**Background**

Schools and coding clubs want a wire-leg walking insect robot: a small six-legged machine that pupils program themselves. Each school keeps a class set, stores it in trays and pays for its own repairs. The robot should be cheap, because a set holds many of them. We expect to sell 3,000 a year.

**Goals**

- Walk forwards and backwards and turn, on level tables and smooth indoor floors, carrying only itself.
- Cover one metre in 25 seconds or less.
- Walk for half an hour on one set of cells.
- Notice a wall or a hand ahead at 150 to 700 mm, and tell whether the left or the right is brighter.
- Let a teacher change a damaged leg with a screwdriver in a few minutes. Changing a motor must need no soldering.

**Constraints**

- Supply: 6 V from disposable household cells. Cells put in backwards must do no lasting harm.
- Programs are loaded through the micro-USB cables that the schools already have. No radio.
- Mass with cells: 150 g at most.
- In any position of its legs, the robot must fit a tray 260 mm long, 200 mm wide and 220 mm high.
- One switch must stop all movement.
- No bare leg end may touch a table or a finger.
- Dry rooms, 10 to 35 °C.
- The maker is a small electronics-kit firm that assembles by hand. It can pay for a few small moulds, but not for large or complicated tools. Its bench staff can't shape parts by eye, so no part's shape may depend on their judgement.

---

**1. What the feet ask for**

I plan on 130 g, or 1.28 N. To step, the robot must unload one side, swing those feet and set them down. It then stands on one middle foot and the two outer feet of the other side.

- Middle foot, as its side lifts: with the opposite rear foot swung forward, 91 mm out, the middle foot at 53 mm carries 91/(91 + 53) = 0.63 of the weight, or 0.81 N.
- That rear foot carries the other 0.47 N.

**2. Three motors for six legs**

- Two motors per leg make twelve. At 8.7 g each they weigh 104 g, which leaves 46 g of the limit. The cells alone weigh that.
- Two motors, with front and rear legs linked, would walk straight. They couldn't turn, because turning needs the two pairs to swing differently.
- Three motors do it: a middle pair that rocks the body, and a front and a rear pair that swing.

Each pair of legs is one bent wire on one motor. The outer pairs swing 35° each way and the middle pair rocks 15° each way. At full rock the middle foot reaches 53 sin 15° + 67 cos 15° − 67 = 11 mm below its rest height, which raises that side.

**3. Motor torque**

I choose the 9 g hobby servo: 0.05 N m steady, 0.15 N m stalled, 500°/s. Its gears, plain bearings and position sensor come inside it.

| Axis | Needed | Steady rating |
|---|---|---|
| Middle, at its peak | 0.81 N × 53 mm + 0.38 N × 67 mm = 0.068 N m | 0.05 N m (0.15 N m stalled) |
| Rear (friction 0.8) | 0.47 N × 0.8 × 91 mm = 0.034 N m | 0.05 N m |
| Front | less, as its feet carry less | 0.05 N m |

At full rock the middle foot has come in to 34 mm. It then carries up to 91/(91 + 34) = 0.73 of the weight, or 0.93 N, but its shorter lever keeps the torque lower. The 0.38 N in the table is friction, 0.8 × 0.47 N, as the rock drags the feet of the two sides together. This peak exceeds the steady rating but stays below half the stall torque, and the steady need is an estimated 0.03 N m. To keep the peaks short of stalling, the program walks at 1.2 s a cycle, well below full speed.

**4. The servos are the body**

A frame under the servos would add weight. Instead, one ABS block, 23 × 18 × 12.2 mm without its side bosses, takes the inner ear of each servo with one 2 × 8 screw. The front and rear shafts point down, the middle shaft forward. The long ends of the outer servos face inward, so their axes stand 23 + 2 × 16.7 = 56 mm apart. Turned round, they would be only 35 mm apart.

The price is access. The front servo hides the middle one's screw, and the middle servo hides the rear one's.

**5. Legs that can't be threaded**

The wire is half-hard 304 stainless, 1.2 mm thick, with a proof stress of 750 MPa.

- Stress at the horn, from load and friction: 0.60 N × 86 mm / 0.17 mm³ = 300 MPa in the rear pair, and (0.81 N × 47 mm + 0.38 N × 67 mm) / 0.17 mm³ = 370 MPa in the middle pair. Walking shocks may bring 400 MPa, still to be tested. So is fatigue at the fold, which takes 1,500 cycles in each half hour.
- Stiffness: 0.47 N bends the rear leg about 5 mm. A 1.0 mm wire would give 10 mm, nearly all of the rock's 11 mm.

The servo's own horn has round holes. Straight wire could be threaded through them and bent afterwards, but that means shaping by eye. So the legs come finished from a bending machine, and the horn is my own PA6 moulding with two open slots. The wire slides in sideways. Its apex is then folded down onto the arm and round the hub. They set the shape of the fold, and the fold locks the wire.

The middle legs run outward before they drop, and clear the cells and their holders by 3.8 mm at full rock. The knees of the front and rear legs are bent slightly further than they sit under load, so that all six feet bear.

Natural-rubber feet cover the wire ends. Each end stops on a 2 mm web.

**6. Cells and supply**

Four AAA cells weigh 46 g. Four AA cells would weigh about twice that and break the mass limit. Two bought holders flank the block, each on one screw and one foam pad.

Three stalled servos and the electronics draw about 2.2 A, while the push switch is rated 0.1 A. It therefore only works a MOSFET, which cuts servos and logic together. A resettable fuse, with a diode that trips it, guards against a whole set put in backwards. It doesn't guard against one reversed cell: 3 × 1.5 − 1.5 = 3 V is left, still the right way round, so the diode stays idle and the current would charge that cell, which can leak or burst. So each plus contact gets a guard: a strip of 1.2 mm FR4, 8 mm long and 2.7 mm high, glued to the end wall between the contact and the tray's floor. The contact stands 0.8 mm high, so a reversed cell's flat end stops 1.2 − 0.8 = 0.4 mm short of it and no current flows. A plus nub passes over the strip. Even the lowest that the AAA size allows, 0.8 mm, reaches the contact with 0.8 + 0.8 − 1.2 = 0.4 mm to spare. A step-up converter ahead of the 5 V regulator keeps the controller alive when the servos pull the cells down.

**7. Head, boards and leads**

A bought infrared sensor (100 to 800 mm) and two photoresistors, splayed 19° outward, sit on a T-shaped FR4 board. One M2 screw holds it to the middle servo's upper ear. The 1.6 mm board is too thin for a thread, so a nut is soldered to its back.

The carrier board lies on the rear servo on foam tape, with the micro-USB controller soldered above it. Six plug-in leads join servos and sensors to it, and none crosses to a moving leg. Cutting them to length would mean new crimps, so their spare length is tied into a raised tail.

**8. Making, at 3,000 a year**

- Block: moulded ABS, parted on its middle plane, with three sliding pins for the servo screws. It is cored to 1.8 mm walls.
- Horn: moulded PA6, parted through the slots.
- Legs: cut, deburred and bent by machine.
- Feet: pressed in a two-plate rubber mould.
- Pads: die-cut foam tape.
- Boards: etched, routed and soldered.
- Contact guards: routed from 1.2 mm FR4.
- Servos, holders, sensors, connectors and screws: bought.

**9. Assembly**

1. Screw on the rear, middle and front servos, in that order.
2. Add the pads and cell holders, and glue a guard beside each plus contact.
3. Build the head and screw it on.
4. Test the carrier, solder on the controller, plug in the leads, then stick the carrier down.
5. Plug in the sensors, sleeve the splice between the holders, tie the tail and insert the cells.
6. Slide the wires into the horns, fold each apex and push on the feet.
7. Switch on, so that the servos hold mid-stroke, and fit the horns square. The nearest of 21 teeth can be 8.6° off; the program trims that out.

**10. Check against the brief**

| Target | Verdict |
|---|---|
| 150 g | Met by estimate: 130 g |
| Tray 260 × 200 × 220 mm | Met: 231 × 179 mm at the ends of the swing; 180 mm high standing, about 195 mm rocked |
| One metre in 25 s | To be tested; an estimated 70 mm per 1.2 s cycle gives 17 s |
| Backwards, turning | To be tested |
| Half an hour | To be tested, at about 0.5 A |
| 6 V, micro-USB, no radio, one switch | Met: 4 × 1.5 = 6 V, a micro-USB socket, no radio fitted, and a switch that cuts all three servos |
| 10 to 35 °C | To be tested |
| No part shaped by eye | Met: the horn sets the one fold |
| Obstacle at 150 to 700 mm | Wall: met by the sensor's rating, 100 to 800 mm. Hand: not shown below the beam, which runs 110 mm above the floor; if trials miss low hands, the sensor must sit lower |
| Left or right brighter | To be tested |
| Reversed cells | Met by the guards, with 0.4 mm to spare, for one cell or all four. The fuse's trip is to be tested |
| Legs changed by screwdriver | Screwdriver: met, as spares are sold as a pair already folded into a horn, and one screw frees them. A few minutes: to be timed. The front servo's lead crosses in front of the middle screw and must be drawn aside, or re-routed if it hinders. The program may need a new trim |
| Motor without soldering | Met, but slow: the rear servo comes out last, and tape and tie must be renewed |
| Covered leg ends | Met while the feet stay on, each gripping 6 mm of wire. Their pull-off force is to be measured |
| Low cost, three small moulds | Not costed: parts, moulds and hand work at 3,000 a year must be priced before release |

The main weakness is a nod. The middle feet stand about 24 mm ahead of the centre of mass, so early in each stroke the robot sits back an estimated 4 to 5° and a returning rear foot drags. This stays open. It comes from keeping the middle wire nearly flat, with its feet within 3 mm of the wire's plane at the horn. Those shins must be bent backwards, unless trials show that the robot walks and turns well despite the drag. How far they can go before the load twists the wire in its horn, or the swinging rear legs meet them, has to be worked out. The model doesn't have this bend.

design.py (build123d, millimetres) builds the pieces and their assembly, and ends with product, the parts list, where each made piece names the folder of its shop programs. Its other words: bodies: what moves as one, the first standing still; joins: how the copies of a body hold; joints: a tree, each at 0 in the pose drawn; holds_by: the pair that keeps a setting, or hand, or load; flexible: thin and springy; stops: copies that meet at the end of a range; cables: drawn only; order: each copy with the way it comes from, and how far; show: about six seconds of the product at work; set: formed after fitting; in_place: wound, tied or threaded where it sits; yearly: how many are made in a year; spec: the ratings, loads, sizes and flows of such a product; drives: what moves each axis; balances: it walks, flies, swims or balances. Part 1 of 2:

FILE: design.py
"""Three micro servos on one block, each swinging a pair of wire legs. It faces -y; its left is +x."""
from math import acos, asin, cos, pi, radians, sin, tan

from build123d import *


UP = (Align.CENTER, Align.CENTER, Align.MIN)
DOWN = (Align.CENTER, Align.CENTER, Align.MAX)

FRONT_TURN, MIDDLE_TURN, REAR_TURN = -5, 0, 7
SWING, ROCK = 35, 15  # servo 50 to 120 deg, and 70 to 100 deg
# Each horn goes on with its servo driven to 85 deg, on the spline's nearest tooth. What is left, 8.6 deg at most, is trimmed out in the program, axis by axis.
BLOCK_Z = 32  # underside of the block above the floor

# Servo, 9 g class; the ears' underside is z = 0 and the long end points to -x
SERVO_L, SERVO_W = 22.8, 12.2
SERVO_UP, SERVO_DOWN = 6.8, 15.9
SERVO_AXIS = 6.1  # output from the nearer end
SERVO_CAP = 4  # height of the bottom cap
EARS_L, EAR_T, EAR_PITCH, EAR_HOLE, EAR_SLOT = 32.3, 2.5, 27.8, 2, 1.1
COLLAR_D, COLLAR_H, GEAR_COVER_D = 11.6, 4, 5.6
SPLINE_D, SPLINE_ROOT, SPLINE_H, SPLINE_TEETH = 4.8, 4.4, 3, 21  # tooth form
LEAD_NOTCH_W, LEAD_NOTCH_L, LEAD_NOTCH_H = 4, 1.8, 2
SERVO_FAR = SERVO_L - SERVO_AXIS  # output from the farther end
EAR_OUT = (EAR_PITCH - SERVO_L) / 2  # ear hole from the case
SPLINE_TOP = SERVO_UP + COLLAR_H + SPLINE_H

# Horn, in the servo's heights; its arms lie along x.
HORN_L, HORN_T, HORN_ROOT_W, HORN_TIP_W = 32, 1.5, 6, 3.6
HUB_D, HUB_H, HUB_FLOOR, HUB_CHAMFER, SOCKET_LEAD_IN = 7, 4.2, 0.8, 0.4, 0.2
HORN_HOLE, HORN_HOLE_FIRST, HORN_HOLE_PITCH, HORN_HOLES = 1, 9, 1.8, 4
SLOT_X, SLOT_W, SLOT_BEVEL, SLOT_LEAD_IN = 6.5, 1.3, 0.85, 0.4
SEAT_T, SEAT_REACH, SEAT_RAMP = 2.5, 8.2, 3  # round the slots the arm is thicker at the back, and fills the room between the wire's two folds
HUB_LOW = SERVO_UP + COLLAR_H + 0.4
HORN_TOP = HUB_LOW + HUB_H

# Self-tapping screws, 2 mm
SCREW_D, PILOT_D, CLEAR_D, SCREW_HEAD_D = 2, 1.6, 2.2, 3.8
LONG_SCREW, SHORT_SCREW, HORN_SCREW = 8, 6, 5  # lengths
SCREW_PITCH, FLANGE_D, FLANGE_T = 0.9, 4.8, 0.4  # the servos' screws have a flange

HEAD_SCREW, PAN_D, PAN_H = 6, 4, 1.6
NUT_D, NUT_H, NUT_PILOT_D, NUT_PILOT_H, NUT_HOLE = 3.5, 1.5, 2.5, 1.4, 2.6  # a solder nut, reflowed onto the board's back with the sockets

# Centre block: x runs forward from its rear end, y up, z across
BLOCK_L, BLOCK_H, BLOCK_W = 23, 18, SERVO_W
STEP_L, STEP_H = 7, 6
TOWER_FRONT, BASE_FRONT = 16, 17
ARM_LOW, ARM_TOP = 6.5, 12
CROSS_HOLE = (12, 11)
BLOCK_WALL, BLOCK_WEB = 1.8, 4
BLOCK_BOSS = 4.4
BLOCK_DRAFT, BLOCK_CORE_R, BLOCK_FLOOR_R = 0.6, 0.6, 0.45
TOWER_PILOT_DEPTH = 7
REAR_SCREW_X, FRONT_SCREW_X, MIDDLE_SCREW_Y = EAR_OUT, BLOCK_L - EAR_OUT, BLOCK_H - EAR_OUT

# Leg wires. Each slides into its horn's slots with the apex standing up; the apex is then folded down over the hub, which locks it in.
# A stretch is (length, heading from the horn's arm, lift off the horn's face); the first lies on that face, the last runs to the floor.
WIRE_D = 1.2
LOCK_R, KNEE_R = 1.5 * WIRE_D, 8
LOCK_BITE = 0.02  # by how much the wire pinches each face of the arm, the slots' floors and the hub
APEX_R = (HUB_D + WIRE_D) / 2 - LOCK_BITE
FRONT_LEG = [(40, 46, 0), (None, 54, 26)]
MIDDLE_LEG = [(18, -14, 0), (33, -56, 0), (None, -71, 5)]
REAR_LEG = [(43, 42, 0), (None, 34, 28)]
FRONT_CAMBER, REAR_CAMBER = 2, 4  # the knees are bent so much further than they sit under the robot's weight, so that all six feet bear

# Foot
FOOT_D, FOOT_DISC, FOOT_STEM, FOOT_H = 9, 2, 3.4, 9
FOOT_TIP_R, FOOT_EDGE_R = 0.8, 0.5
FOOT_BORE, FOOT_GRIP, FOOT_WEB = 0.9, 6, 2  # the wire is pushed home onto a web, which closes the bore above the hole in the tip

# Foam tape
PAD_T, PAD_R, SIDE_PAD = 1.5, 1, (12, 14)
BACK_PAD_T, BACK_PAD, BACK_PAD_AT = 3, (25, 35), (2, -3)  # its middle, in the carrier's plane
PAD_WINDOW = 2.5  # the back pad is cut out so wide round the headers' tails and their solder

# Holder for two AAA cells (IEC R03): its back is z = 0, the leads leave at +x
CELL_D, CELL_L, CELL_PITCH = 10.3, 44.3, 11.5
HOLDER_L, HOLDER_W, HOLDER_H, HOLDER_CORNER = 52, 24.5, 12, 3
HOLDER_FLOOR, HOLDER_END, HOLDER_SIDE_H = 1, 1.5, 5.5
CLIP_L, CLIP_GAP, CLIP_WRAP = 10, 2, 30
HOLDER_HOLES = 18  # two screw holes on its middle line, the rear one used
EYELET_D, EYELET_HEAD, EYELET_BORE, EYELET_RIM = 2, 3.6, 1.2, 0.4
STUD_H, SPRING_WIRE, SPRING_TURNS = 0.8, 0.5, 3
GUARD_L, GUARD_H, GUARD_T = 8, 2.7, 1.2  # stands further off the end wall than the stud, so that a reversed cell's flat end can't touch it; the plus nub passes over
CRADLE_R = CELL_D / 2 + 0.1
CELL_Z = HOLDER_FLOOR + CELL_D / 2
HOLDER_IN = HOLDER_L / 2 - HOLDER_END
HOLDER_X = SERVO_W / 2 + PAD_T

# Boards
BOARD_T = 1.6
PITCH, PIN, PIN_HOLE = 2.54, 0.64, 1  # 0.1 inch headers
PIN_OUT, PIN_TAIL = 6, 3
CLIPPED = BOARD_T + 0.5  # the other parts' leads, and the posts above the controller, are clipped after soldering
LEAD_D, LEAD_HOLE = 0.5, 0.8
PIN_GRIP = 0.04  # by how much a plug's contacts and a header's bar squeeze a pin

# Head board: the origin is the middle of the stem's end, the parts' side faces the rear
HEAD_W, HEAD_H, HEAD_BAR, HEAD_STEM, HEAD_R = 49, 46, 19, 12, 1.5
FINDER_Y, FINDER_HOLES, FINDER_HOLE = 37, 37, 3.2  # Sharp GP2Y0A21 mounting holes
EYE_X, EYE_Y = 22.3, 43
HEAD_SOCKET_X, HEAD_SOCKET_Y = 10.5, HEAD_H - HEAD_BAR + 0.8  # y: the socket's mouth

# Range finder: its back is z = 0, its socket points to +y
FINDER_L, FINDER_W, FINDER_BASE = 29.5, 13, 7
FINDER_NOSE_W, FINDER_NOSE, FINDER_H = 8.4, 11.5, 13.5
FINDER_EAR_R, FINDER_EAR_T = 3.75, 1.5
HOODS = [(-5.9, 16.3), (10.3, 7.5)]  # middle and length: receiver, emitter
HOOD_W, HOOD_RIM, HOOD_DEPTH = 7.2, 0.7, 1.2
LENS_X, LENS_D, LENS_Z, WELL_D = 10, 3.2, 10.5, 5.6  # each lens lies at the bottom of a conical well
GUSSET_L, GUSSET_H, GUSSET_R = 2.4, 4, 3  # buttresses at the ears, hollowed round the holes
FINDER_PCB_W, FINDER_PCB_Z, FINDER_PCB_T, FINDER_REACH = 10.1, 2.8, 1.2, 12.4

# JST PH three-way socket and plug, 2 mm pitch; the mouth is y = 0 and faces +y
PH_PITCH, PH_W, PH_L, PH_H = 2, 7.9, 6, 4.8
PH_ROOM_W, PH_ROOM_H, PH_ROOM_L, PH_GRIP = 6.7, 3.6, 5, 1.8
SMT_W, SMT_LIFT, SMT_RIB, SMT_TAIL = 9.9, 0.7, 1.6, 2.6  # the surface-mount kind, S3B-PH-SM4-TB

EYE_D, EYE_T, EYE_REACH, EYE_SPLAY, EYE_RISE = 5, 2, 25, 19, 5
EYE_KINK = 1.2  # the leads' bend, in front of the board
SLEEVE_L, SLEEVE_WALL = 20, 0.4
SPLICE_D, SPLICE_TOP, SPLICE_WAY = 3.6, (-14, 41, 47), (-10, -7, -14)

# Cable ties, 2 x 80
TIE_W, TIE_T, TIE_HEAD = 2, 0.9, (3.8, 3.8, 3)
BLACK_TIE_TAIL = [(0, 0), (10, 12), (20, 23), (30, 30), (40, 37)]  # forward, up
RED_TIE_TAIL = [(0, 0), (10, 6), (24, 16), (42, 31)]
TAIL_TIE_LENGTH = 46

# Carrier board, in its own plane, which lies level
CARRIER_W, CARRIER_L, CARRIER_R, CARRIER_Y = 32, 40, 1.5, 32
CARRIER_HOLE, CARRIER_HOLES = 3, [(12.5, -16.5), (12.5, 16.5)]  # unused: the pad holds the board
EDGE_ROW = -12.2  # switch, lamp, capacitor and terminal stand along the right edge
SWITCH_AT, LAMP_AT, CAPACITOR_AT, TERMINAL_AT = (EDGE_ROW, -16), (EDGE_ROW, -9), (EDGE_ROW, 9), (EDGE_ROW, 15.5)
HEADER_X, HEADER_Y = -1, 12.2  # the signal rows; supply and ground lie further out
SPARE_AT = (10.5, -HEADER_Y)
SWITCH_W, SWITCH_H, SWITCH_LID, SWITCH_OUT = 7, 6, 1.2, 12
SWITCH_STEM, SWITCH_TRAVEL, SWITCH_LATCHED, SWITCH_ROWS = 3, 2.5, 1.5, 5
LAMP_LIFT = 2.4
CAPACITOR_D, CAPACITOR_L, CAPACITOR_PITCH, CAPACITOR_NECK = 5, 11, 2, 1.5
TERMINAL_PITCH, TERMINAL_L, TERMINAL_H, TERMINAL_HOLE, TERMINAL_WIRE_Z = 3.5, 6.8, 8.5, 1.2, 2.5
PLUG_H, PLUG_WELL = 14, 2

CONTROLLER_L, CONTROLLER_W, CONTROLLER_R, CONTROLLER_X = 22, 20, 3, 3.5
POST_PITCH = 2 * PITCH  # its pads lie at the pitch of stock header strips, not on single posts
POST_ROWS, POST_END = [(-0.5, -8), (-0.5, 8)], (-9, 0)  # middles of the analog, the digital and the supply strip
USB_W, USB_L, USB_H, USB_PROUD = 7.5, 5, 2.5, 0.7  # micro USB type B

# Leads, and the tail that their spare length is bound into
CORE_D, BATTERY_LEAD_D, BUNDLE_D = 1.1, 1.3, 8
STRAIGHT = 4  # a lead runs straight so far out of its plug
TWIST_FROM, TWIST_TO = 7, 13  # stations between which the range finder's supply cores cross
TAIL = Plane((-29, 42, 120), x_dir=(0, 9, -4), z_dir=(-5, 4, 9))  # its tie: z along the bundle, x along the tie's free end


def on_block(x, y):
    """A point of the block's outline, in the robot's middle plane."""
    return Vector(0, BLOCK_L / 2 - x, BLOCK_Z + y)


BLOCK = Plane(on_block(0, 0), x_dir=(0, -1, 0), z_dir=(-1, 0, 0))
FRONT_SERVO = Plane(on_block(BLOCK_L + SERVO_FAR, ARM_LOW), x_dir=(0, -1, 0), z_dir=(0, 0, -1))
MIDDLE_SERVO = Plane(on_block(TOWER_FRONT, BLOCK_H + SERVO_FAR), x_dir=(0, 0, 1), z_dir=(0, -1, 0))
REAR_SERVO = Plane(on_block(-SERVO_FAR, STEP_H + EAR_T), x_dir=(0, 1, 0), z_dir=(0, 0, -1))
FRONT = Plane(FRONT_SERVO.origin, x_dir=Vector(1, 0, 0).rotate(Axis.Z, FRONT_TURN), z_dir=FRONT_SERVO.z_dir)
MIDDLE = Plane(MIDDLE_SERVO.origin, x_dir=Vector(1, 0, 0).rotate(Axis.Y, MIDDLE_TURN), z_dir=MIDDLE_SERVO.z_dir)
REAR = Plane(REAR_SERVO.origin, x_dir=Vector(-1, 0, 0).rotate(Axis.Z, REAR_TURN), z_dir=REAR_SERVO.z_dir)
RIGHT_HOLDER, LEFT_HOLDER = (Plane(on_block(*CROSS_HOLE) + (s * HOLDER_X, -HOLDER_HOLES / 2, 0), x_dir=(0, 1, 0), z_dir=(s, 0, 0)) for s in (-1, 1))
HEAD = Plane(on_block(TOWER_FRONT, BLOCK_H + SERVO_L), x_dir=(-1, 0, 0), z_dir=(0, 1, 0))
FINDER = Plane(HEAD.origin + (0, 0, FINDER_Y), x_dir=(1, 0, 0), z_dir=(0, -1, 0))
BACK_Z = REAR_SERVO.origin.Z + SERVO_DOWN
CARRIER = Pos(0, CARRIER_Y, BACK_Z + BACK_PAD_T)
DECK = CARRIER * Pos(0, 0, BOARD_T)
CONTROLLER = DECK * Pos(CONTROLLER_X, 0, PITCH)


# ---------------------------------------------------------------- made pieces

def block_outline():
    with BuildSketch(mode=Mode.PRIVATE) as outline:
        Polygon((0, 0), (BASE_FRONT, 0), (BASE_FRONT, ARM_LOW), (BLOCK_L, ARM_LOW), (BLOCK_L, ARM_TOP), (TOWER_FRONT, ARM_TOP),
                (TOWER_FRONT, BLOCK_H), (STEP_L, BLOCK_H), (STEP_L, STEP_H), (0, STEP_H), align=None)
    return outline.sketch


# The servo screws' pilot holes: mouth, facing out of the block, and depth
BLOCK_PILOTS = [(Plane((REAR_SCREW_X, STEP_H, 0), z_dir=(0, 1, 0)), STEP_H),
                (Plane((TOWER_FRONT, MIDDLE_SCREW_Y, 0), z_dir=(1, 0, 0)), TOWER_PILOT_DEPTH),
                (Plane((FRONT_SCREW_X, ARM_LOW, 0), z_dir=(0, -1, 0)), ARM_TOP - ARM_LOW)]


def make_centre_block(pilots=BLOCK_PILOTS):
    with BuildPart() as block:
        extrude(block_outline(), amount=BLOCK_W / 2, taper=BLOCK_DRAFT)
        with BuildSketch(Plane.XY.offset(BLOCK_W / 2)) as pockets:  # cored from both sides, round a boss for the holders' screws
            add(block_outline())
            offset(amount=-BLOCK_WALL, kind=Kind.INTERSECTION)
            with Locations((STEP_L, CROSS_HOLE[1])):
                Rectangle(TOWER_FRONT - STEP_L - BLOCK_WALL, BLOCK_BOSS, align=(Align.MIN, Align.CENTER), mode=Mode.SUBTRACT)
            fillet(pockets.vertices(), BLOCK_CORE_R)
        extrude(amount=-(BLOCK_W - BLOCK_WEB) / 2, taper=2 * BLOCK_DRAFT, mode=Mode.SUBTRACT)
        fillet(block.faces().filter_by(Plane.XY).group_by(Axis.Z)[1].edges(), BLOCK_FLOOR_R)
        with Locations((*CROSS_HOLE, BLOCK_W / 2)):
            Cone(BLOCK_BOSS / 2 - 0.1, BLOCK_BOSS / 2 - 0.15, PAD_T, align=UP)
        with Locations((*CROSS_HOLE, HOLDER_X)):
            CounterSinkHole(PILOT_D / 2, CLEAR_D / 2, counter_sink_angle=90)
        mirror(about=Plane.XY)
        for mouth, depth in pilots:
            with Locations(mouth):
                CounterSinkHole(PILOT_D / 2, CLEAR_D / 2, depth, counter_sink_angle=90)
    return block.part


def spline_section():
    with BuildSketch(mode=Mode.PRIVATE) as section:
        Polygon(*[Vector((SPLINE_ROOT if k % 2 else SPLINE_D) / 2, 0).rotate(Axis.Z, k * 180 / SPLINE_TEETH) for k in range(2 * SPLINE_TEETH)], align=None)
    return section.sketch


def make_horn():
    tip, back = (HORN_L - HORN_TIP_W) / 2, HORN_TOP - SEAT_T
    floor = WIRE_D / 2 - LOCK_BITE
    slots = [(x, floor - HORN_ROOT_W / 2) for x in (-SLOT_X, SLOT_X)]
    with BuildPart() as horn:
        with BuildSketch(Plane.XY.offset(HORN_TOP)) as arms:
            Polygon((tip, HORN_TIP_W / 2), (0, HORN_ROOT_W / 2), (-tip, HORN_TIP_W / 2), (-tip, -HORN_TIP_W / 2), (0, -HORN_ROOT_W / 2), (tip, -HORN_TIP_W / 2))
            with GridLocations(2 * tip, 0, 2, 1):
                Circle(HORN_TIP_W / 2)
            with Locations(*[(s * (HORN_HOLE_FIRST + k * HORN_HOLE_PITCH), 0) for s in (-1, 1) for k in range(HORN_HOLES)]):
                Circle(HORN_HOLE / 2, mode=Mode.SUBTRACT)
            with Locations(*slots):
                SlotOverall(HORN_ROOT_W, SLOT_W, rotation=90, mode=Mode.SUBTRACT)
            chamfer(arms.vertices().filter_by(lambda v: v.Y < -SLOT_W and abs(abs(v.X) - SLOT_X) < SLOT_W), SLOT_LEAD_IN)
        extrude(amount=-SEAT_T)
        with BuildSketch(Plane.XZ):  # the arms thin out beyond the seats
            Polygon((SEAT_REACH, back), (HORN_L, back), (HORN_L, HORN_TOP - HORN_T), (SEAT_REACH + SEAT_RAMP, HORN_TOP - HORN_T), align=None)
            mirror(about=Plane.YZ)
        extrude(amount=HORN_ROOT_W, both=True, mode=Mode.SUBTRACT)
        for face, inward in ((HORN_TOP, -1), (back, 1)):  # the slots' edges are bevelled to lie in the wire's folds
            with BuildSketch(Plane.XY.offset(face)):
                with Locations(*slots):
                    SlotOverall(HORN_ROOT_W + 2 * SLOT_BEVEL, SLOT_W + 2 * SLOT_BEVEL, rotation=90)
            extrude(amount=inward * SLOT_BEVEL, taper=45, mode=Mode.SUBTRACT)
        with Locations((0, 0, HUB_LOW)):
            Cylinder(HUB_D / 2, HUB_H, align=UP)
        chamfer(horn.edges().sort_by(Axis.Z)[0], HUB_CHAMFER)  # the apex rides over it and draws the wire into the slots
        with BuildSketch(Plane.XY.offset(HUB_LOW)):  # socket for the 4.8 mm, 21-tooth servo spline
            add(spline_section())
        extrude(amount=SPLINE_TOP - HUB_LOW, mode=Mode.SUBTRACT)
        with Locations((0, 0, HUB_LOW)):
            Cone(SPLINE_D / 2 + SOCKET_LEAD_IN / 2, SPLINE_ROOT / 2 - SOCKET_LEAD_IN / 2, 2 * SOCKET_LEAD_IN, align=UP, mode=Mode.SUBTRACT)
        with Locations((0, 0, HORN_TOP)):
            CounterBoreHole(CLEAR_D / 2, SCREW_HEAD_D / 2 + 0.4, HORN_TOP - SPLINE_TOP - HUB_FLOOR)
    return horn.part


def leg_way(heading, lift):
    return Vector(cos(radians(heading)) * cos(radians(lift)), sin(radians(heading)) * cos(radians(lift)), sin(radians(lift)))


def leg_line(stretches, horn):
    """One leg's knees from the horn outward, the top of its foot and the shin's way; the foot just touches the floor."""
    points = [Vector(SLOT_X, 0, HORN_TOP + WIRE_D / 2 - LOCK_BITE)]
    for length, heading, lift in stretches[:-1]:
        points.append(points[-1] + leg_way(heading, lift) * length)
    way = leg_way(*stretches[-1][1:])
    knee = horn.from_local_coords(points[-1])
    fall = knee.Z - horn.from_local_coords(points[-1] + way).Z
    sole = (FOOT_H - FOOT_TIP_R) * fall + (FOOT_STEM / 2 - FOOT_TIP_R) * (1 - fall ** 2) ** 0.5 + FOOT_TIP_R
    return points, points[-1] + way * ((knee.Z - sole) / fall), way


def whole_wire(stretches, horn, root, apex_way):
    """Corners and bend radii: up one leg, through its slot to the height root, out along apex_way round the apex, and down the other leg."""
    points, foot, way = leg_line(stretches, horn)
    half = [(foot + way * FOOT_GRIP, 0), *((p, KNEE_R) for p in points[:0:-1]), (points[0], LOCK_R), (Vector(SLOT_X, 0, root), LOCK_R)]
    apex = Vector(0, 0, root) + Vector(apex_way) * SLOT_X * tan(asin(APEX_R / SLOT_X))
    return [*half, (apex, APEX_R), *((Vector(-p.X, p.Y, p.Z), r) for p, r in half[::-1])]


def wire_corners(stretches, horn):
    """As locked: the apex lies on the arm's back and hugs the hub."""
    return whole_wire(stretches, horn, HORN_TOP - SEAT_T - WIRE_D / 2 + LOCK_BITE, (0, 1, 0))


def open_corners(stretches, horn):
    """As it leaves the bender: the same length of wire, its apex standing straight back so that it passes the hub's end."""
    cut_short = lambda angle: LOCK_R * (2 * tan(angle / 2) - angle)
    slack = cut_short(pi / 2) - cut_short(acos(APEX_R / SLOT_X))
    return whole_wire(stretches, horn, HORN_TOP - SEAT_T - WIRE_D / 2 + LOCK_BITE + slack, (0, 0, -1))


def bent_wire(corners, diameter):
    with BuildPart(mode=Mode.PRIVATE) as wire:
        with BuildLine() as path:
            here = corners[0][0]
            for (before, _), (corner, radius), (after, _) in zip(corners, corners[1:], corners[2:]):
                come, go = (corner - before).normalized(), (after - corner).normalized()
                setback = radius * tan(radians(come.get_angle(go)) / 2)
                Line(here, corner - come * setback)
                here = corner + go * setback
                TangentArc(corner - come * setback, here, tangent=come)
            Line(here, corners[-1][0])
        with BuildSketch(Plane(corners[0][0], z_dir=corners[1][0] - corners[0][0])):
            Circle(diameter / 2)
        sweep(path=path.wire())
    return wire.part


def make_front_legs():
    return bent_wire(wire_corners(FRONT_LEG, FRONT), WIRE_D)


def make_middle_legs():
    return bent_wire(wire_corners(MIDDLE_LEG, MIDDLE), WIRE_D)


def make_rear_legs():
    return bent_wire(wire_corners(REAR_LEG, REAR), WIRE_D)


def feet(stretches, horn):
    _, top, way = leg_line(stretches, horn)
    return [horn.location * Plane((s * top.X, top.Y, top.Z), z_dir=(s * way.X, way.Y, way.Z)).location for s in (1, -1)]


def make_foot():
    with BuildPart() as foot:
        Cylinder(FOOT_D / 2, FOOT_DISC, align=UP)
        Cylinder(FOOT_STEM / 2, FOOT_H, align=UP)
        fillet(foot.edges().filter_by(GeomType.CIRCLE).group_by(Axis.Z)[-1], FOOT_TIP_R)
        fillet(foot.edges().filter_by(GeomType.CIRCLE).group_by(Axis.Z)[1], FOOT_EDGE_R)
        with Locations(Rot(180, 0, 0)):
            CounterSinkHole(FOOT_BORE / 2, FOOT_BORE / 2 + 0.3, FOOT_GRIP, counter_sink_angle=90)
        with Locations((0, 0, FOOT_H)):
            Hole(FOOT_BORE / 2, FOOT_H - FOOT_GRIP - FOOT_WEB)
    return foot.part


def row(middle, count, pitch=PITCH):
    """Pins in a row along x."""
    return [(middle[0] + (k - (count - 1) / 2) * pitch, middle[1]) for k in range(count)]


HEAD_HOLES = {NUT_HOLE: [(0, EAR_OUT)], FINDER_HOLE: row((0, FINDER_Y), 2, FINDER_HOLES)}
EYE_PINS = [[(s * EYE_X, EYE_Y + t * PITCH / 2) for t in (1, -1)] for s in (1, -1)]  # right, left

# Header strips, from the controller outward: signal, supply, ground
SENSOR_ROWS, SERVO_ROWS = ([(HEADER_X, s * (HEADER_Y + k * PITCH)) for k in range(3)] for s in (-1, 1))
SWITCH_PINS = [p for s in (-1, 1) for p in row((SWITCH_AT[0], SWITCH_AT[1] + s * SWITCH_ROWS / 2), 3)]
POSTS = [*(p for middle in POST_ROWS for p in row(middle, 4, POST_PITCH)), *((POST_END[0], POST_END[1] + s * POST_PITCH / 2) for s in (-1, 1))]
CARRIER_POSTS = [(CONTROLLER_X + x, y) for x, y in POSTS]
CARRIER_PINS = {PIN_HOLE: [*(p for strip in SENSOR_ROWS + SERVO_ROWS for p in row(strip, 3)), *row(SPARE_AT, 2), *CARRIER_POSTS, *SWITCH_PINS],
                LEAD_HOLE: [*row(LAMP_AT, 2), *row(CAPACITOR_AT, 2, CAPACITOR_PITCH)],
                TERMINAL_HOLE: row(TERMINAL_AT, 2, TERMINAL_PITCH)}


# Middle and size of the back pad's windows; the servo headers stand over a notch in its rear edge
PAD_WINDOWS = [(SENSOR_ROWS[1], (2 * PITCH + PAD_WINDOW,) * 2), (SPARE_AT, (PITCH + PAD_WINDOW, PAD_WINDOW))]
PAD_NOTCH = (SERVO_ROWS[1], (2 * PITCH + PAD_WINDOW,) * 2)


def make_back_pad():
    with BuildPart() as tape:
        with BuildSketch() as outline:
            with Locations(BACK_PAD_AT):
                Rectangle(*BACK_PAD)
            for middle, size in [*PAD_WINDOWS, PAD_NOTCH]:
                with Locations(middle):
                    Rectangle(*size, mode=Mode.SUBTRACT)
            fillet(outline.vertices(), PAD_R)
            with Locations(*CARRIER_POSTS):
                Circle(PAD_WINDOW / 2, mode=Mode.SUBTRACT)
        extrude(amount=BACK_PAD_T)
    return tape.part


def make_side_pad():
    with BuildPart() as tape:
        with BuildSketch():
            RectangleRounded(*SIDE_PAD, PAD_R)
        extrude(amount=PAD_T)
    return tape.part


def make_contact_guard():
    with BuildPart() as guard:
        Box(GUARD_H, GUARD_L, GUARD_T)
    return guard.part


def bare_board(outline, holes):
    with BuildPart() as board:
        extrude(outline, amount=BOARD_T)
        for diameter, places in holes.items():
            with Locations(*places):
                Hole(diameter / 2)
    return board.part


def make_head_board():
    with BuildSketch() as outline:
        Rectangle(HEAD_STEM, HEAD_H, align=(Align.CENTER, Align.MIN))
        with Locations((0, HEAD_H - HEAD_BAR / 2)):
            Rectangle(HEAD_W, HEAD_BAR)
        fillet(outline.vertices().filter_by(lambda v: v.Y > 0), HEAD_R)
    return bare_board(outline.sketch, {**HEAD_HOLES, LEAD_HOLE: EYE_PINS[0] + EYE_PINS[1]})


def make_carrier_board():
    with BuildSketch() as outline:
        RectangleRounded(CARRIER_W, CARRIER_L, CARRIER_R)
    return bare_board(outline.sketch, {**CARRIER_PINS, CARRIER_HOLE: CARRIER_HOLES})


def make_controller_board():
    with BuildSketch() as outline:
        RectangleRounded(CONTROLLER_L, CONTROLLER_W, CONTROLLER_R)
    return bare_board(outline.sketch, {PIN_HOLE: POSTS})


# ---------------------------------------------------------------- bought: servos, screws

def make_servo_case():
    middle = SERVO_AXIS - SERVO_L / 2
    with BuildPart() as case:
        with Locations((middle, 0, -SERVO_DOWN)):
            Box(SERVO_L, SERVO_W, SERVO_DOWN + SERVO_UP, align=UP)
        fillet(case.edges().filter_by(Axis.Z), 0.6)
        chamfer(case.faces().sort_by(Axis.Z)[0].edges(), 0.4)
        for seam in (SERVO_CAP - SERVO_DOWN, -0.8):  # between cap, middle case and top cover
            with BuildSketch(Plane.XY.offset(seam)):
                with Locations((middle, 0)):
                    Rectangle(SERVO_L + 1, SERVO_W + 1)
                    RectangleRounded(SERVO_L - 0.4, SERVO_W - 0.4, 0.4, mode=Mode.SUBTRACT)
            extrude(amount=0.2, mode=Mode.SUBTRACT)
        with BuildSketch():  # slotted ears
            with Locations((middle, 0)):
                RectangleRounded(EARS_L, SERVO_W, 0.8)
                with GridLocations(EAR_PITCH, 0, 2, 1):
                    Circle(EAR_HOLE / 2, mode=Mode.SUBTRACT)
                with GridLocations(EARS_L, 0, 2, 1):
                    Rectangle(EARS_L - EAR_PITCH, EAR_SLOT, mode=Mode.SUBTRACT)
        extrude(amount=EAR_T)
        with BuildSketch(Plane.XY.offset(SERVO_UP)):  # collar, and the cover of the gear pin beside it
            Circle(COLLAR_D / 2)
            with Locations((-COLLAR_D / 2, 0)):
                Circle(GEAR_COVER_D / 2)
        extrude(amount=COLLAR_H)
        chamfer(case.faces().sort_by(Axis.Z)[-1].edges(), 0.3)
        with Locations((0, 0, SERVO_UP + COLLAR_H)):
            Hole(SPLINE_D / 2 + 0.05, COLLAR_H)
        with Locations((SERVO_AXIS, 0, -SERVO_DOWN)):
            Box(2 * LEAD_NOTCH_L, LEAD_NOTCH_W, 2 * LEAD_NOTCH_H, mode=Mode.SUBTRACT)
        with Locations((middle, 0, -SERVO_DOWN)):
            Cylinder(3.6, 0.3, mode=Mode.SUBTRACT)  # round panel in the cap, inside a groove
            Cylinder(3, 0.15, align=UP)
            with GridLocations(SERVO_L - 3.4, SERVO_W - 3.4, 2, 2):  # the four case screws, sunk in the cap
                Cylinder(1.15, 1, align=UP, mode=Mode.SUBTRACT)
                with Locations((0, 0, 0.2)):
                    Cylinder(0.95, 0.8, align=UP)
                    Box(1.3, 0.3, 0.8, mode=Mode.SUBTRACT)
                    Box(0.3, 1.3, 0.8, mode=Mode.SUBTRACT)
    return case.part


def make_servo_output():
    with BuildPart() as output:
        with Locations((0, 0, SERVO_UP)):
            Cylinder(SPLINE_D / 2, COLLAR_H, align=UP)
        with BuildSketch(Plane.XY.offset(SPLINE_TOP)):
            add(spline_section())
        extrude(amount=-SPLINE_H)
        with Locations((0, 0, SPLINE_TOP)):
            Hole(PILOT_D / 2, HORN_SCREW + 0.5)
    return output.part


def tapping_screw(length):
    with BuildPart() as screw:
        with BuildSketch(Plane.XZ):
            with BuildLine():
                Polyline((1.3, 1.66), (0, 1.66), (0, -length), (0.2, -length), (SCREW_D / 2, 1.6 - length), (SCREW_D / 2, 0), (SCREW_HEAD_D / 2, 0), (SCREW_HEAD_D / 2, 0.9))
                TangentArc((SCREW_HEAD_D / 2, 0.9), (1.3, 1.66), tangent=(0, 1))
            make_face()
        revolve(axis=Axis.Z)
        with Locations((0, 0, 1.66)):  # cross recess
            Box(2, 0.5, 1, align=DOWN, mode=Mode.SUBTRACT)
            Box(0.5, 2, 1, align=DOWN, mode=Mode.SUBTRACT)
    return screw.part


def make_long_screw():
    with BuildPart() as screw:
        add(tapping_screw(LONG_SCREW))
        Cylinder(FLANGE_D / 2, FLANGE_T, align=UP)
    return screw.part


def make_short_screw():
    return tapping_screw(SHORT_SCREW)


def make_horn_screw():
    return tapping_screw(HORN_SCREW)


def make_head_screw():
    with BuildPart() as screw:
        Cylinder(PAN_D / 2, PAN_H, align=UP)
        fillet(screw.edges().sort_by(Axis.Z)[-1], 0.9)
        Cylinder(SCREW_D / 2, HEAD_SCREW, align=DOWN)
        chamfer(screw.edges().sort_by(Axis.Z)[0], 0.24)
        with Locations((0, 0, PAN_H)):  # cross recess
            Box(2, 0.5, 1, align=DOWN, mode=Mode.SUBTRACT)
            Box(0.5, 2, 1, align=DOWN, mode=Mode.SUBTRACT)
    return screw.part


def make_head_nut():
    with BuildPart() as nut:
        Cylinder(NUT_D / 2, NUT_H, align=UP)
        Cylinder(NUT_PILOT_D / 2, NUT_PILOT_H, align=DOWN)
        chamfer([nut.edges().sort_by(Axis.Z)[k] for k in (0, -1)], 0.1)
        Hole(SCREW_D / 2)
    return nut.part


# ---------------------------------------------------------------- bought: cells and their holders

def make_holder_tray():
    outer = (HOLDER_W - CELL_PITCH) / 2
    across = Plane.YZ
    with BuildPart() as tray:
        with BuildSketch(across):  # floor and low side walls
            Rectangle(HOLDER_W, HOLDER_SIDE_H, align=(Align.CENTER, Align.MIN))
            with Locations((0, CELL_Z)):
                Rectangle(CELL_PITCH + 2 * CRADLE_R, CELL_D, mode=Mode.SUBTRACT)
        extrude(amount=HOLDER_IN, both=True)
        with BuildSketch(across.offset(HOLDER_IN - CLIP_GAP)):  # clips that curl over the cells
            with Locations((0, CELL_Z)):
                SlotCenterToCenter(CELL_PITCH, 2 * outer)
                SlotCenterToCenter(CELL_PITCH, 2 * CRADLE_R, mode=Mode.SUBTRACT)
            with Locations((0, HOLDER_FLOOR)):
                Rectangle(HOLDER_W + 1, CELL_Z - HOLDER_FLOOR + CRADLE_R * sin(radians(CLIP_WRAP)), align=(Align.CENTER, Align.MIN), mode=Mode.INTERSECT)
            with Locations((0, HOLDER_FLOOR)):
                Rectangle(CELL_PITCH + 2 * CRADLE_R, CELL_Z - HOLDER_FLOOR, align=(Align.CENTER, Align.MIN), mode=Mode.SUBTRACT)
        extrude(amount=-CLIP_L)
        with BuildSketch(across.offset(HOLDER_IN)) as end_wall:
            Rectangle(HOLDER_W, HOLDER_H, align=(Align.CENTER, Align.MIN))
            fillet(end_wall.vertices().group_by(Axis.Y)[-1], HOLDER_CORNER)
            with Locations(*row((0, CELL_Z), 2, CELL_PITCH)):
                Circle(EYELET_D / 2, mode=Mode.SUBTRACT)
        extrude(amount=HOLDER_END)
        with BuildSketch(across.offset(HOLDER_L / 2)):  # the eyelets' rims lie in shallow recesses
            with Locations(*row((0, CELL_Z), 2, CELL_PITCH)):
                Circle(EYELET_HEAD / 2 + 1)
        extrude(amount=-EYELET_RIM, mode=Mode.SUBTRACT)
        mirror(about=across)
        with GridLocations(HOLDER_HOLES, 0, 2, 1):
            Hole(CLEAR_D / 2)
    return tray.part


def eyelet(head):
    """Riveted through the end wall, whose inner face is z = 0."""
    wall = HOLDER_END - EYELET_RIM
    with BuildPart(mode=Mode.PRIVATE) as rivet:
        Cylinder(EYELET_HEAD / 2, head, align=UP)
        Cylinder(EYELET_D / 2, wall, align=DOWN)
        with Locations((0, 0, -wall)):
            Cylinder(EYELET_HEAD / 2, EYELET_RIM, align=DOWN)
            Cylinder(EYELET_BORE / 2, 2 * wall, mode=Mode.SUBTRACT)
    return rivet.part


def make_holder_stud():
    return eyelet(STUD_H)


def make_holder_spring():
    fitted = 2 * HOLDER_IN - STUD_H - CELL_L  # 7 long when free
    rise = fitted - SPRING_WIRE - 0.1
    with BuildPart() as spring:
        add(eyelet(SPRING_WIRE))
        Cylinder(CELL_D * 0.4, SPRING_WIRE, align=UP)  # the flat end turns, under the eyelet
        with BuildLine(mode=Mode.PRIVATE) as coil:
            Helix(rise / SPRING_TURNS, rise, CELL_D * 0.35, center=(0, 0, SPRING_WIRE / 2 + 0.1), cone_angle=-25)
        with BuildSketch(Plane(coil.line @ 0, z_dir=coil.line % 0)):
            Circle(SPRING_WIRE / 2)
        sweep(path=coil.line, is_frenet=True)
    return spring.part


def make_holder_link():
    """The wire that joins the two contacts at the far end."""
    with BuildPart() as link:
        Cylinder(SPRING_WIRE / 2, CELL_PITCH - EYELET_HEAD / 2 - CELL_D * 0.4, align=UP)
    return link.part


def make_cell():
    with BuildPart() as cell:
        Cylinder(CELL_D / 2, CELL_L - 1.2, align=UP)
        chamfer(cell.edges().filter_by(GeomType.CIRCLE), 0.4)
        Cylinder(1.85, CELL_L, align=UP)
    return cell.part


def in_holders(along, end):
    """In each bay of each holder: a place that far from the end wall, looking in; end 1 is the spring's, -1 the stud's."""
    return [holder.location * Plane((-s * end * (HOLDER_IN - along), s * CELL_PITCH / 2, CELL_Z), z_dir=(s * end, 0, 0)).location
            for holder in (RIGHT_HOLDER, LEFT_HOLDER) for s in (-1, 1)]


# ---------------------------------------------------------------- bought: sensors, sleeves, ties

def make_range_finder():
    with BuildPart() as housing:
        with BuildSketch():
            SlotCenterToCenter(FINDER_HOLES, 2 * FINDER_EAR_R)
            with GridLocations(FINDER_HOLES, 0, 2, 1):
                Circle(FINDER_HOLE / 2, mode=Mode.SUBTRACT)
        extrude(amount=FINDER_EAR_T)
        Box(FINDER_L, FINDER_W, FINDER_BASE, align=UP)
        Box(FINDER_L, FINDER_NOSE_W, FINDER_NOSE, align=UP)
        with BuildSketch():
            Rectangle(FINDER_L + 2 * GUSSET_L, 2 * FINDER_EAR_R)
            with GridLocations(FINDER_HOLES, 0, 2, 1):
                Circle(GUSSET_R, mode=Mode.SUBTRACT)
        extrude(amount=GUSSET_H)
        for middle, length in HOODS:
            with Locations((middle, 0, 0)):
                Box(length, HOOD_W, FINDER_H, align=UP)
        with Locations((HOODS[0][0], 0, FINDER_H)):  # the receiver's window
            Box(HOODS[0][1] - 2 * HOOD_RIM, HOOD_W - 2 * HOOD_RIM, HOOD_DEPTH, align=DOWN, mode=Mode.SUBTRACT)
        with Locations((-LENS_X, 0, LENS_Z), (LENS_X, 0, LENS_Z)):
            Cone(LENS_D / 2 + 0.2, WELL_D / 2, FINDER_H - LENS_Z, align=UP, mode=Mode.SUBTRACT)
        with Locations((4.4, 0, FINDER_NOSE)):  # square pocket between the hoods
            Box(1.6, 1.6, 1, align=DOWN, mode=Mode.SUBTRACT)
        with Locations((0, FINDER_NOSE_W / 2, FINDER_PCB_Z)):  # notch for its board and socket
            Box(FINDER_PCB_W, FINDER_W, FINDER_H, align=(Align.CENTER, Align.MIN, Align.MIN), mode=Mode.SUBTRACT)
    return housing.part


def make_finder_lens():
    with BuildPart() as lens:
        Cylinder(LENS_D / 2, 1.6, align=UP)
        fillet(lens.edges().sort_by(Axis.Z)[-1], 1.4)
    return lens.part


def make_finder_board():
    with BuildPart() as board:
        with Locations((0, FINDER_NOSE_W / 2, FINDER_PCB_Z)):
            Box(FINDER_PCB_W, FINDER_REACH - FINDER_NOSE_W / 2, FINDER_PCB_T, align=(Align.CENTER, Align.MIN, Align.MIN))
    return board.part


def make_finder_socket():
    back = (Align.CENTER, Align.MAX, Align.CENTER)
    with BuildPart() as socket:
        with Locations((0, 0, PH_H / 2)):
            Box(PH_W, PH_L, PH_H, align=back)
            Box(PH_ROOM_W, PH_ROOM_L, PH_ROOM_H, align=back, mode=Mode.SUBTRACT)
            with Locations((0, -PH_ROOM_L)), GridLocations(PH_PITCH, 0, 3, 1):
                Box(LEAD_D, 3.4, LEAD_D, align=(Align.CENTER, Align.MIN, Align.CENTER))
        with Locations((0, 0, PH_H)):  # keyway
            Box(3.2, 4, 2, align=back, mode=Mode.SUBTRACT)
        with Locations((0, -PH_L, PH_H)), GridLocations(PH_W - 2, 0, 2, 1):  # slits that part the side walls from the top at the closed end
            Box(0.5, 2.6, 1.4, align=(Align.CENTER, Align.MIN, Align.CENTER), mode=Mode.SUBTRACT)
    return socket.part


def make_head_socket():
    low = (Align.CENTER, Align.MAX, Align.MIN)
    with BuildPart() as socket:
        Box(SMT_W, PH_L, SMT_LIFT, align=low)
        with Locations((0, 0, SMT_LIFT)):
            add(make_finder_socket())
        with GridLocations((SMT_W + PH_W) / 2, 0, 2, 1):  # cheeks with the solder tabs
            Box((SMT_W - PH_W) / 2, PH_L + SMT_RIB, PH_H / 2, align=low)
        with Locations((0, -PH_L)), GridLocations(PH_PITCH, 0, 3, 1):  # the pins' tails
            Box(LEAD_D, SMT_TAIL, LEAD_D, align=low)
            Box(LEAD_D, LEAD_D, SMT_LIFT + (PH_H + LEAD_D) / 2, align=low)
    return socket.part


def make_sensor_plug():
    back, out = (Align.CENTER, Align.MAX, Align.CENTER), (Align.CENTER, Align.MIN, Align.CENTER)
    with BuildPart() as plug:
        with Locations((0, 0, PH_H / 2)):
            Box(PH_ROOM_W - 0.1, PH_ROOM_L, PH_ROOM_H - 0.1, align=back)
            Box(PH_W - 0.1, PH_GRIP, PH_H - 0.4, align=out)
            with Locations((0, 0, 1)):  # key
                Box(3, 3.8, PH_H - 2.2, align=back)
            with GridLocations(PH_PITCH, 0, 3, 1):
                with Locations((0, -PH_ROOM_L)):
                    Box(LEAD_D - PIN_GRIP, 3.6, LEAD_D - PIN_GRIP, align=out, mode=Mode.SUBTRACT)
                with Locations((0, PH_GRIP)):
                    Box(1.5, PLUG_WELL, 1.8, align=back, mode=Mode.SUBTRACT)
    return plug.part


def gaze(side):
    """Where a photoresistor's leads bend, and the way it looks: outward and a little up."""
    return Plane((0, 0, EYE_KINK), z_dir=(side * tan(radians(EYE_SPLAY)), tan(radians(EYE_RISE)), 1))


def photoresistor(side):
    with BuildPart() as eye:
        with Locations(gaze(side).offset(EYE_REACH)):
            Cylinder(EYE_D / 2, EYE_T, align=DOWN)
        for y in (-PITCH / 2, PITCH / 2):
            corners = [Vector(0, y, -CLIPPED), Vector(0, y, EYE_KINK), gaze(side).offset(EYE_REACH - EYE_T / 2).origin + (0, y, 0)]
            add(bent_wire([(p, 2) for p in corners], LEAD_D))
    return eye.part


def make_right_photoresistor():
    return photoresistor(-1)


def make_left_photoresistor():
    return photoresistor(1)


def make_eye_sleeve():
    """Shrunk onto the photoresistor, whose face is z = 0."""
    r = EYE_D / 2
    inside = [(r, -EYE_T), (r - 0.35, -EYE_T - 2), (r, -EYE_T - 5), (r, -SLEEVE_L + 6), (r - 0.1, -SLEEVE_L + 0.5)]
    outside = [(x + SLEEVE_WALL, z) for x, z in inside]
    with BuildPart() as sleeve:
        with BuildSketch(Plane.XZ):
            with BuildLine():
                Spline(*inside, tangents=[(0, -1), (0, -1)])
                Spline(*outside, tangents=[(0, -1), (0, -1)])
                Polyline(inside[0], (r, 0.5), (r + SLEEVE_WALL, 0.5), outside[0])
                Line(inside[-1], outside[-1])
            make_face()
        revolve(axis=Axis.Z)
    return sleeve.part


def make_splice_sleeve():
    with BuildPart() as sleeve:
        Cone(SPLICE_D / 2 + 0.2, SPLICE_D / 2 - 0.2, SLEEVE_L, align=UP)
        Cone(SPLICE_D / 2 - 0.2, SPLICE_D / 2 - 0.6, SLEEVE_L - 1, align=UP, mode=Mode.SUBTRACT)
    return sleeve.part

def head_tie(tail):
    """Through the range finder's ear and over the top of the head board: x is forward, y up, the origin in the hole on the board's face."""
    low = (FINDER_HOLE ** 2 - TIE_W ** 2) ** 0.5 / 2  # the strap's edges bear in the hole
    top = HEAD_H - FINDER_Y
    with BuildPart() as tie:
        with BuildSketch():
            with Locations(((FINDER_EAR_T - BOARD_T) / 2, (low + top) / 2)):
                RectangleRounded(FINDER_EAR_T + BOARD_T + 2 * TIE_T, top - low + 2 * TIE_T, TIE_T)
                Rectangle(FINDER_EAR_T + BOARD_T, top - low, mode=Mode.SUBTRACT)
        extrude(amount=TIE_W / 2, both=True)
        with BuildSketch(Plane.XZ.offset(-top)):
            with Locations((-BOARD_T / 2, 0)):
                RectangleRounded(*TIE_HEAD[:2], 0.8)
        extrude(amount=-TIE_HEAD[2])
        with BuildLine(mode=Mode.PRIVATE) as path:
            Spline(*[(x, top + TIE_HEAD[2] - TIE_T + y) for x, y in tail])
        with BuildSketch(Plane(path.line @ 0, x_dir=(0, 0, 1), z_dir=path.line % 0)):
            Rectangle(TIE_W, TIE_T)
        sweep(path=path.line)
    return tie.part


def make_black_head_tie():
    return head_tie(BLACK_TIE_TAIL)


def make_red_head_tie():
    return head_tie(RED_TIE_TAIL)


def make_tail_tie():
    r = BUNDLE_D / 2
    with BuildPart() as tie:
        Cylinder(r + TIE_T, TIE_W)
        with Locations((TIE_HEAD[2] / 2, r + TIE_HEAD[0] / 2, 0)):
            Box(*TIE_HEAD[::-1])
        Cylinder(r, TIE_HEAD[1], mode=Mode.SUBTRACT)
        with BuildSketch(Plane.XZ.offset(-r - TIE_HEAD[0] / 2)):
            with Locations((TAIL_TIE_LENGTH / 2, 0)):
                SlotOverall(TAIL_TIE_LENGTH, TIE_W)
        extrude(amount=TIE_T / 2, both=True)
    return tie.part


# ---------------------------------------------------------------- bought: what stands on the boards

def header_bar(count, pitch=PITCH):
    with BuildPart() as bar:
        with BuildSketch():
            with GridLocations(PITCH, 0, round((count - 1) * pitch / PITCH) + 1, 1):
                RectangleRounded(PITCH, PITCH, 0.4)
            with GridLocations(pitch, 0, count, 1):
                Rectangle(PIN - PIN_GRIP, PIN - PIN_GRIP, mode=Mode.SUBTRACT)
        extrude(amount=PITCH)
    return bar.part


def header_pins(count, pitch=PITCH, out=PIN_OUT):
    with BuildPart() as pins:
        with Locations((0, 0, -PIN_TAIL)), GridLocations(pitch, 0, count, 1):
            Box(PIN, PIN, PIN_TAIL + PITCH + out, align=UP)
        chamfer(pins.edges().group_by(Axis.Z)[0] + pins.edges().group_by(Axis.Z)[-1], 0.15)
    return pins.part


def make_header_bar():
    return header_bar(3)


def make_header_pins():
    return header_pins(3)


def make_spare_bar():
    return header_bar(2)


def make_spare_pins():
    return header_pins(2)


def make_long_post_bar():
    return header_bar(4, POST_PITCH)


def make_long_post_pins():
    return header_pins(4, POST_PITCH, CLIPPED)


def make_short_post_bar():
    return header_bar(2, POST_PITCH)


def make_short_post_pins():
    return header_pins(2, POST_PITCH, CLIPPED)


def make_lead_plug():
    """Three-way servo plug, 2.54 pitch; its poles lie along x."""
    with BuildPart() as plug:
        Box(3 * PITCH, PITCH - 0.04, PLUG_H, align=UP)
        with GridLocations(PITCH, 0, 3, 1):
            Box(PIN - PIN_GRIP, PIN - PIN_GRIP, PIN_OUT + 0.5, align=UP, mode=Mode.SUBTRACT)
            with Locations((0, 0, PLUG_H)):
                Box(1.8, 1.8, PLUG_WELL, align=DOWN, mode=Mode.SUBTRACT)
            with Locations((0, PITCH / 2, PLUG_H / 2)):  # windows of the contacts' latches
                Box(1.5, 0.8, 4, mode=Mode.SUBTRACT)
    return plug.part


def make_switch_body():
    with BuildPart() as body:
        Box(SWITCH_W, SWITCH_W, SWITCH_H, align=UP)
        with Locations((0, 0, SWITCH_H)):  # room for the stem's foot
            Box(SWITCH_STEM + 1.2, SWITCH_STEM + 1.2, SWITCH_TRAVEL + 1, align=DOWN, mode=Mode.SUBTRACT)
        with Locations((0, 0, 3)), GridLocations(0, SWITCH_W, 1, 2):
            Box(2.8, 0.4, 1.4, mode=Mode.SUBTRACT)
        with GridLocations(PITCH, SWITCH_ROWS, 3, 2):
            Box(0.6, 0.3, CLIPPED, align=DOWN)
    return body.part


def make_switch_lid():
    with BuildPart() as lid:
        with Locations((0, 0, SWITCH_H)):
            Box(SWITCH_W, SWITCH_W, SWITCH_LID, align=UP)
            chamfer(lid.edges().group_by(Axis.Z)[-1], 0.3)
            Box(SWITCH_STEM + 0.2, SWITCH_STEM + 0.2, SWITCH_LID, align=UP, mode=Mode.SUBTRACT)
    return lid.part


def make_switch_stem():
    with BuildPart() as stem:
        with Locations((0, 0, SWITCH_H)):
            Box(SWITCH_STEM + 1, SWITCH_STEM + 1, 1, align=DOWN)
            Box(SWITCH_STEM, SWITCH_STEM, SWITCH_OUT - SWITCH_H - 2, align=UP)
            Box(SWITCH_STEM, SWITCH_STEM - 1, SWITCH_OUT - SWITCH_H, align=UP)
        chamfer(stem.edges().group_by(Axis.Z)[-1], 0.3)
    return stem.part


def make_lamp():
    with BuildPart() as lamp:
        Cylinder(2.9, 1, align=UP)
        Cylinder(2.5, 6.1, align=UP)
        with Locations((0, 0, 6.1)):
            Sphere(2.5, arc_size1=0, align=UP)
        with GridLocations(PITCH, 0, 2, 1):
            Box(LEAD_D, LEAD_D, LAMP_LIFT + BOARD_T, align=DOWN)
    return lamp.part


def make_capacitor():
    """Lies on the board toward -y of its leads."""
    r = CAPACITOR_D / 2
    with BuildPart() as can:
        with Locations(Plane((0, -CAPACITOR_NECK, r), z_dir=(0, -1, 0))):
            Cylinder(r, CAPACITOR_L, align=UP)
            fillet(can.edges().filter_by(GeomType.CIRCLE), 0.5)
            with Locations((0, 0, 1.5)):
                Torus(r + 0.2, 0.5, mode=Mode.SUBTRACT)
        for x, _ in row((0, 0), 2, CAPACITOR_PITCH):
            add(bent_wire([(Vector(x, 0, -CLIPPED), 0), (Vector(x, 0, r), 0.8), (Vector(x, -CAPACITOR_NECK - 0.5, r), 0)], LEAD_D))
    return can.part


def make_terminal_clamp():
    """Cage, screw and solder pin of one pole; the wire enters from +y."""
    with BuildPart() as clamp:
        Box(2.6, 3, 5, align=UP)
        Cylinder(0.45, CLIPPED, align=DOWN)
        Cylinder(1.3, TERMINAL_H - 1, align=UP)
        with Locations((0, 0, TERMINAL_H - 1)):
            Box(2.6, 0.5, 1.2, mode=Mode.SUBTRACT)
        with Locations((0, 1, TERMINAL_WIRE_Z)):
            Box(1.8, 3, 1.8, mode=Mode.SUBTRACT)
    return clamp.part


def make_terminal_housing():
    half = TERMINAL_L / 2
    with BuildPart() as housing:
        with BuildSketch(Plane.YZ):
            Polygon((-half, 0), (half, 0), (half, 5), (half - 1.2, TERMINAL_H), (1.2 - half, TERMINAL_H), (-half, 5), align=None)
        extrude(amount=TERMINAL_PITCH + 0.1, both=True)
        with GridLocations(TERMINAL_PITCH, 0, 2, 1):
            Box(2.6, 3, 5, align=UP, mode=Mode.SUBTRACT)
            Hole(1.4)
            with Locations((0, half, TERMINAL_WIRE_Z)):
                Box(2.4, TERMINAL_L, 2.8, mode=Mode.SUBTRACT)
    return housing.part


def make_usb_socket():
    """The mouth is x = 0 and faces +x."""
    with BuildPart() as socket:
        with BuildSketch(Plane.YZ) as mouth:
            Rectangle(USB_W, USB_H, align=(Align.CENTER, Align.MIN))
            chamfer(mouth.vertices().group_by(Axis.Y)[-1], 0.8)
        extrude(amount=-USB_L)
        with BuildSketch(Plane.YZ):
            add(mouth.sketch_local)
            offset(amount=-0.3, kind=Kind.INTERSECTION)
        extrude(amount=-3.5, mode=Mode.SUBTRACT)
        with Locations((-2.2, 0, 0.9)):  # tongue
            Box(2.8, 5, 0.6)
        with Locations((-2, 0, USB_H)), GridLocations(0, 4.4, 1, 2):  # windows for the plug's latches
            Box(1.2, 0.7, 0.8, mode=Mode.SUBTRACT)
    return socket.part


# ---------------------------------------------------------------- places of plugs and sensors

FINDER_SOCKET = FINDER.location * Pos(0, FINDER_REACH, FINDER_PCB_Z + FINDER_PCB_T)
HEAD_SOCKETS = [HEAD.location * Location((s * HEAD_SOCKET_X, HEAD_SOCKET_Y, BOARD_T), (0, 0, 180)) for s in (1, -1)]  # right, left
HEAD_PLUGS = [place * Pos(0, 0, SMT_LIFT) for place in HEAD_SOCKETS]
EYES = [FINDER.location * Pos(s * EYE_X, EYE_Y - FINDER_Y) for s in (-1, 1)]
EYE_FACES = [place * gaze(s).offset(EYE_REACH).location for place, s in zip(EYES, (-1, 1))]
HEAD_TIES = [Plane(FINDER.origin + (s * FINDER_HOLES / 2, 0, 0), x_dir=(0, -1, 0), z_dir=(-1, 0, 0)).location for s in (-1, 1)]
SPLICE = Plane(SPLICE_TOP, z_dir=SPLICE_WAY)
# A plug's +x pole is its signal: right eye, range finder, left eye; front, rear, middle servo
LEAD_PLUGS = [DECK * Location((x, y, PITCH), (0, 0, turn)) for strips, turn in ((SENSOR_ROWS, 90), (SERVO_ROWS, -90)) for x, y in row(strips[1], 3)]


# ---------------------------------------------------------------- leads

def point(place, x, y, z):
    return (place * Pos(x, y, z)).position


def mouth(place, at, way, across):
    """Where a lead starts or ends: its middle, its way, and the step from one core to the next."""
    return point(place, *at), point(place, *way) - place.position, point(place, *across) - place.position


def course(start, through, end):
    """Points and ways every 5 mm along a smooth curve from one mouth to another."""
    curve = Spline(start[0], *through, end[0], tangents=[start[1], end[1]], tangent_scalars=[1, 1])
    count = int(curve.length / 5)
    return [(curve @ (k / count), curve % (k / count)) for k in range(count + 1)]


def ribbon(start, through, end, either_way):
    """Stations (middle, way, step across) of a flat lead; it twists evenly to meet its end, and fans out into its plugs."""
    stations, across = [], start[2]
    for middle, way in course(start, through, end):
        across = (across - way * across.dot(way)).normalized()
        stations.append((middle, way, across))
    goal = -end[2] if either_way and across.dot(end[2]) < 0 else end[2]
    twist, last = across.get_signed_angle(goal, end[1]), len(stations) - 1
    width = lambda k: max(CORE_D, start[2].length - 0.4 * k, goal.length - 0.4 * (last - k))
    return [(p, way, across.rotate(Axis((0, 0, 0), way), twist * k / last) * width(k)) for k, (p, way, across) in enumerate(stations)]


def cable(diameter, colour, stations):
    return {"d": diameter, "finish": f"{colour} plastic", "through": [["body", [round(v, 2) for v in p], [round(v, 3) for v in way]] for p, way in stations]}


def lead(start, rise, slots, loop, fall, plug, colours, crossed=False):
    """Signal, plus and ground from a device up through the tail's tie, round a loop and down to their plug; None leaves a core out.
    crossed: ground is the device's middle pin, so plus and ground change places by half a twist."""
    up, down = ((TAIL.from_local_coords((x * CORE_D, y * 1.5 * CORE_D, 0)), TAIL.z_dir * s, TAIL.y_dir * CORE_D) for (x, y), s in zip(slots, (1, -1)))
    end = mouth(plug, (0, 0, PLUG_H - PLUG_WELL), (0, 0, -1), (PITCH, 0, 0))
    stations = ribbon(start, [start[0] + start[1] * STRAIGHT, *rise], up, True)
    stations += ribbon(stations[-1], loop, down, True)[1:]
    stations += ribbon(stations[-1], [*fall, end[0] - end[1] * STRAIGHT], end, False)[1:]
    cores = [[], [], []]
    for n, (p, way, across) in enumerate(stations):
        twist = 180 * min(1, max(0, (TWIST_TO - n) / (TWIST_TO - TWIST_FROM))) if crossed else 0
        half = across.rotate(Axis((0, 0, 0), way), twist) / 2
        for core, place in zip(cores, (p + across, p - across / 2 + half, p - across / 2 - half)):
            core.append((place, way))
    return [cable(CORE_D, colour, core) for colour, core in zip(colours, cores) if colour]


def single(start, through, end, colour):
    return cable(BATTERY_LEAD_D, colour, course(start, [*through, end[0] - end[1] * STRAIGHT], end))


def servo_mouth(servo, way):
    depth = (LEAD_NOTCH_L, LEAD_NOTCH_H / 2) if way[0] else (LEAD_NOTCH_L / 2, LEAD_NOTCH_H)
    return mouth(servo.location, (SERVO_AXIS - depth[0], 0, depth[1] - SERVO_DOWN), way, (0, -CORE_D, 0))


def sensor_mouth(socket):
    return mouth(socket, (0, PH_GRIP - PLUG_WELL, PH_H / 2), (0, 1, 0), (PH_PITCH, 0, 0))


def holder_mouth(holder, side):
    return mouth(holder.location, (HOLDER_L / 2, side * CELL_PITCH / 2, CELL_Z), (1, 0, 0), (0, 1, 0))


def terminal_mouth(side):
    return mouth(DECK * Pos(*TERMINAL_AT), (side * TERMINAL_PITCH / 2, 0, TERMINAL_WIRE_Z), (0, -1, 0), (1, 0, 0))


def splice_mouth(side):
    return mouth(SPLICE.location, (0, side * BATTERY_LEAD_D / 2, 4), (0, 0, 1), (1, 0, 0))


ORANGE, RED, BROWN, BLACK, GREEN, PINK = "#e8821e", "#d0302a", "#5a3020", "#181818", "#1e9a78", "#d0305e"
SERVO_CORES = (ORANGE, RED, BROWN)
LEFT_EYE_RISE = [(10, 4, 91), (4, 9, 90), (-4, 16, 95), (-13, 25, 101), (-22, 35, 109)]
LEFT_EYE_FALL = [(-20, 38, 107), (-10, 28, 98), (-1, 20, 89)]
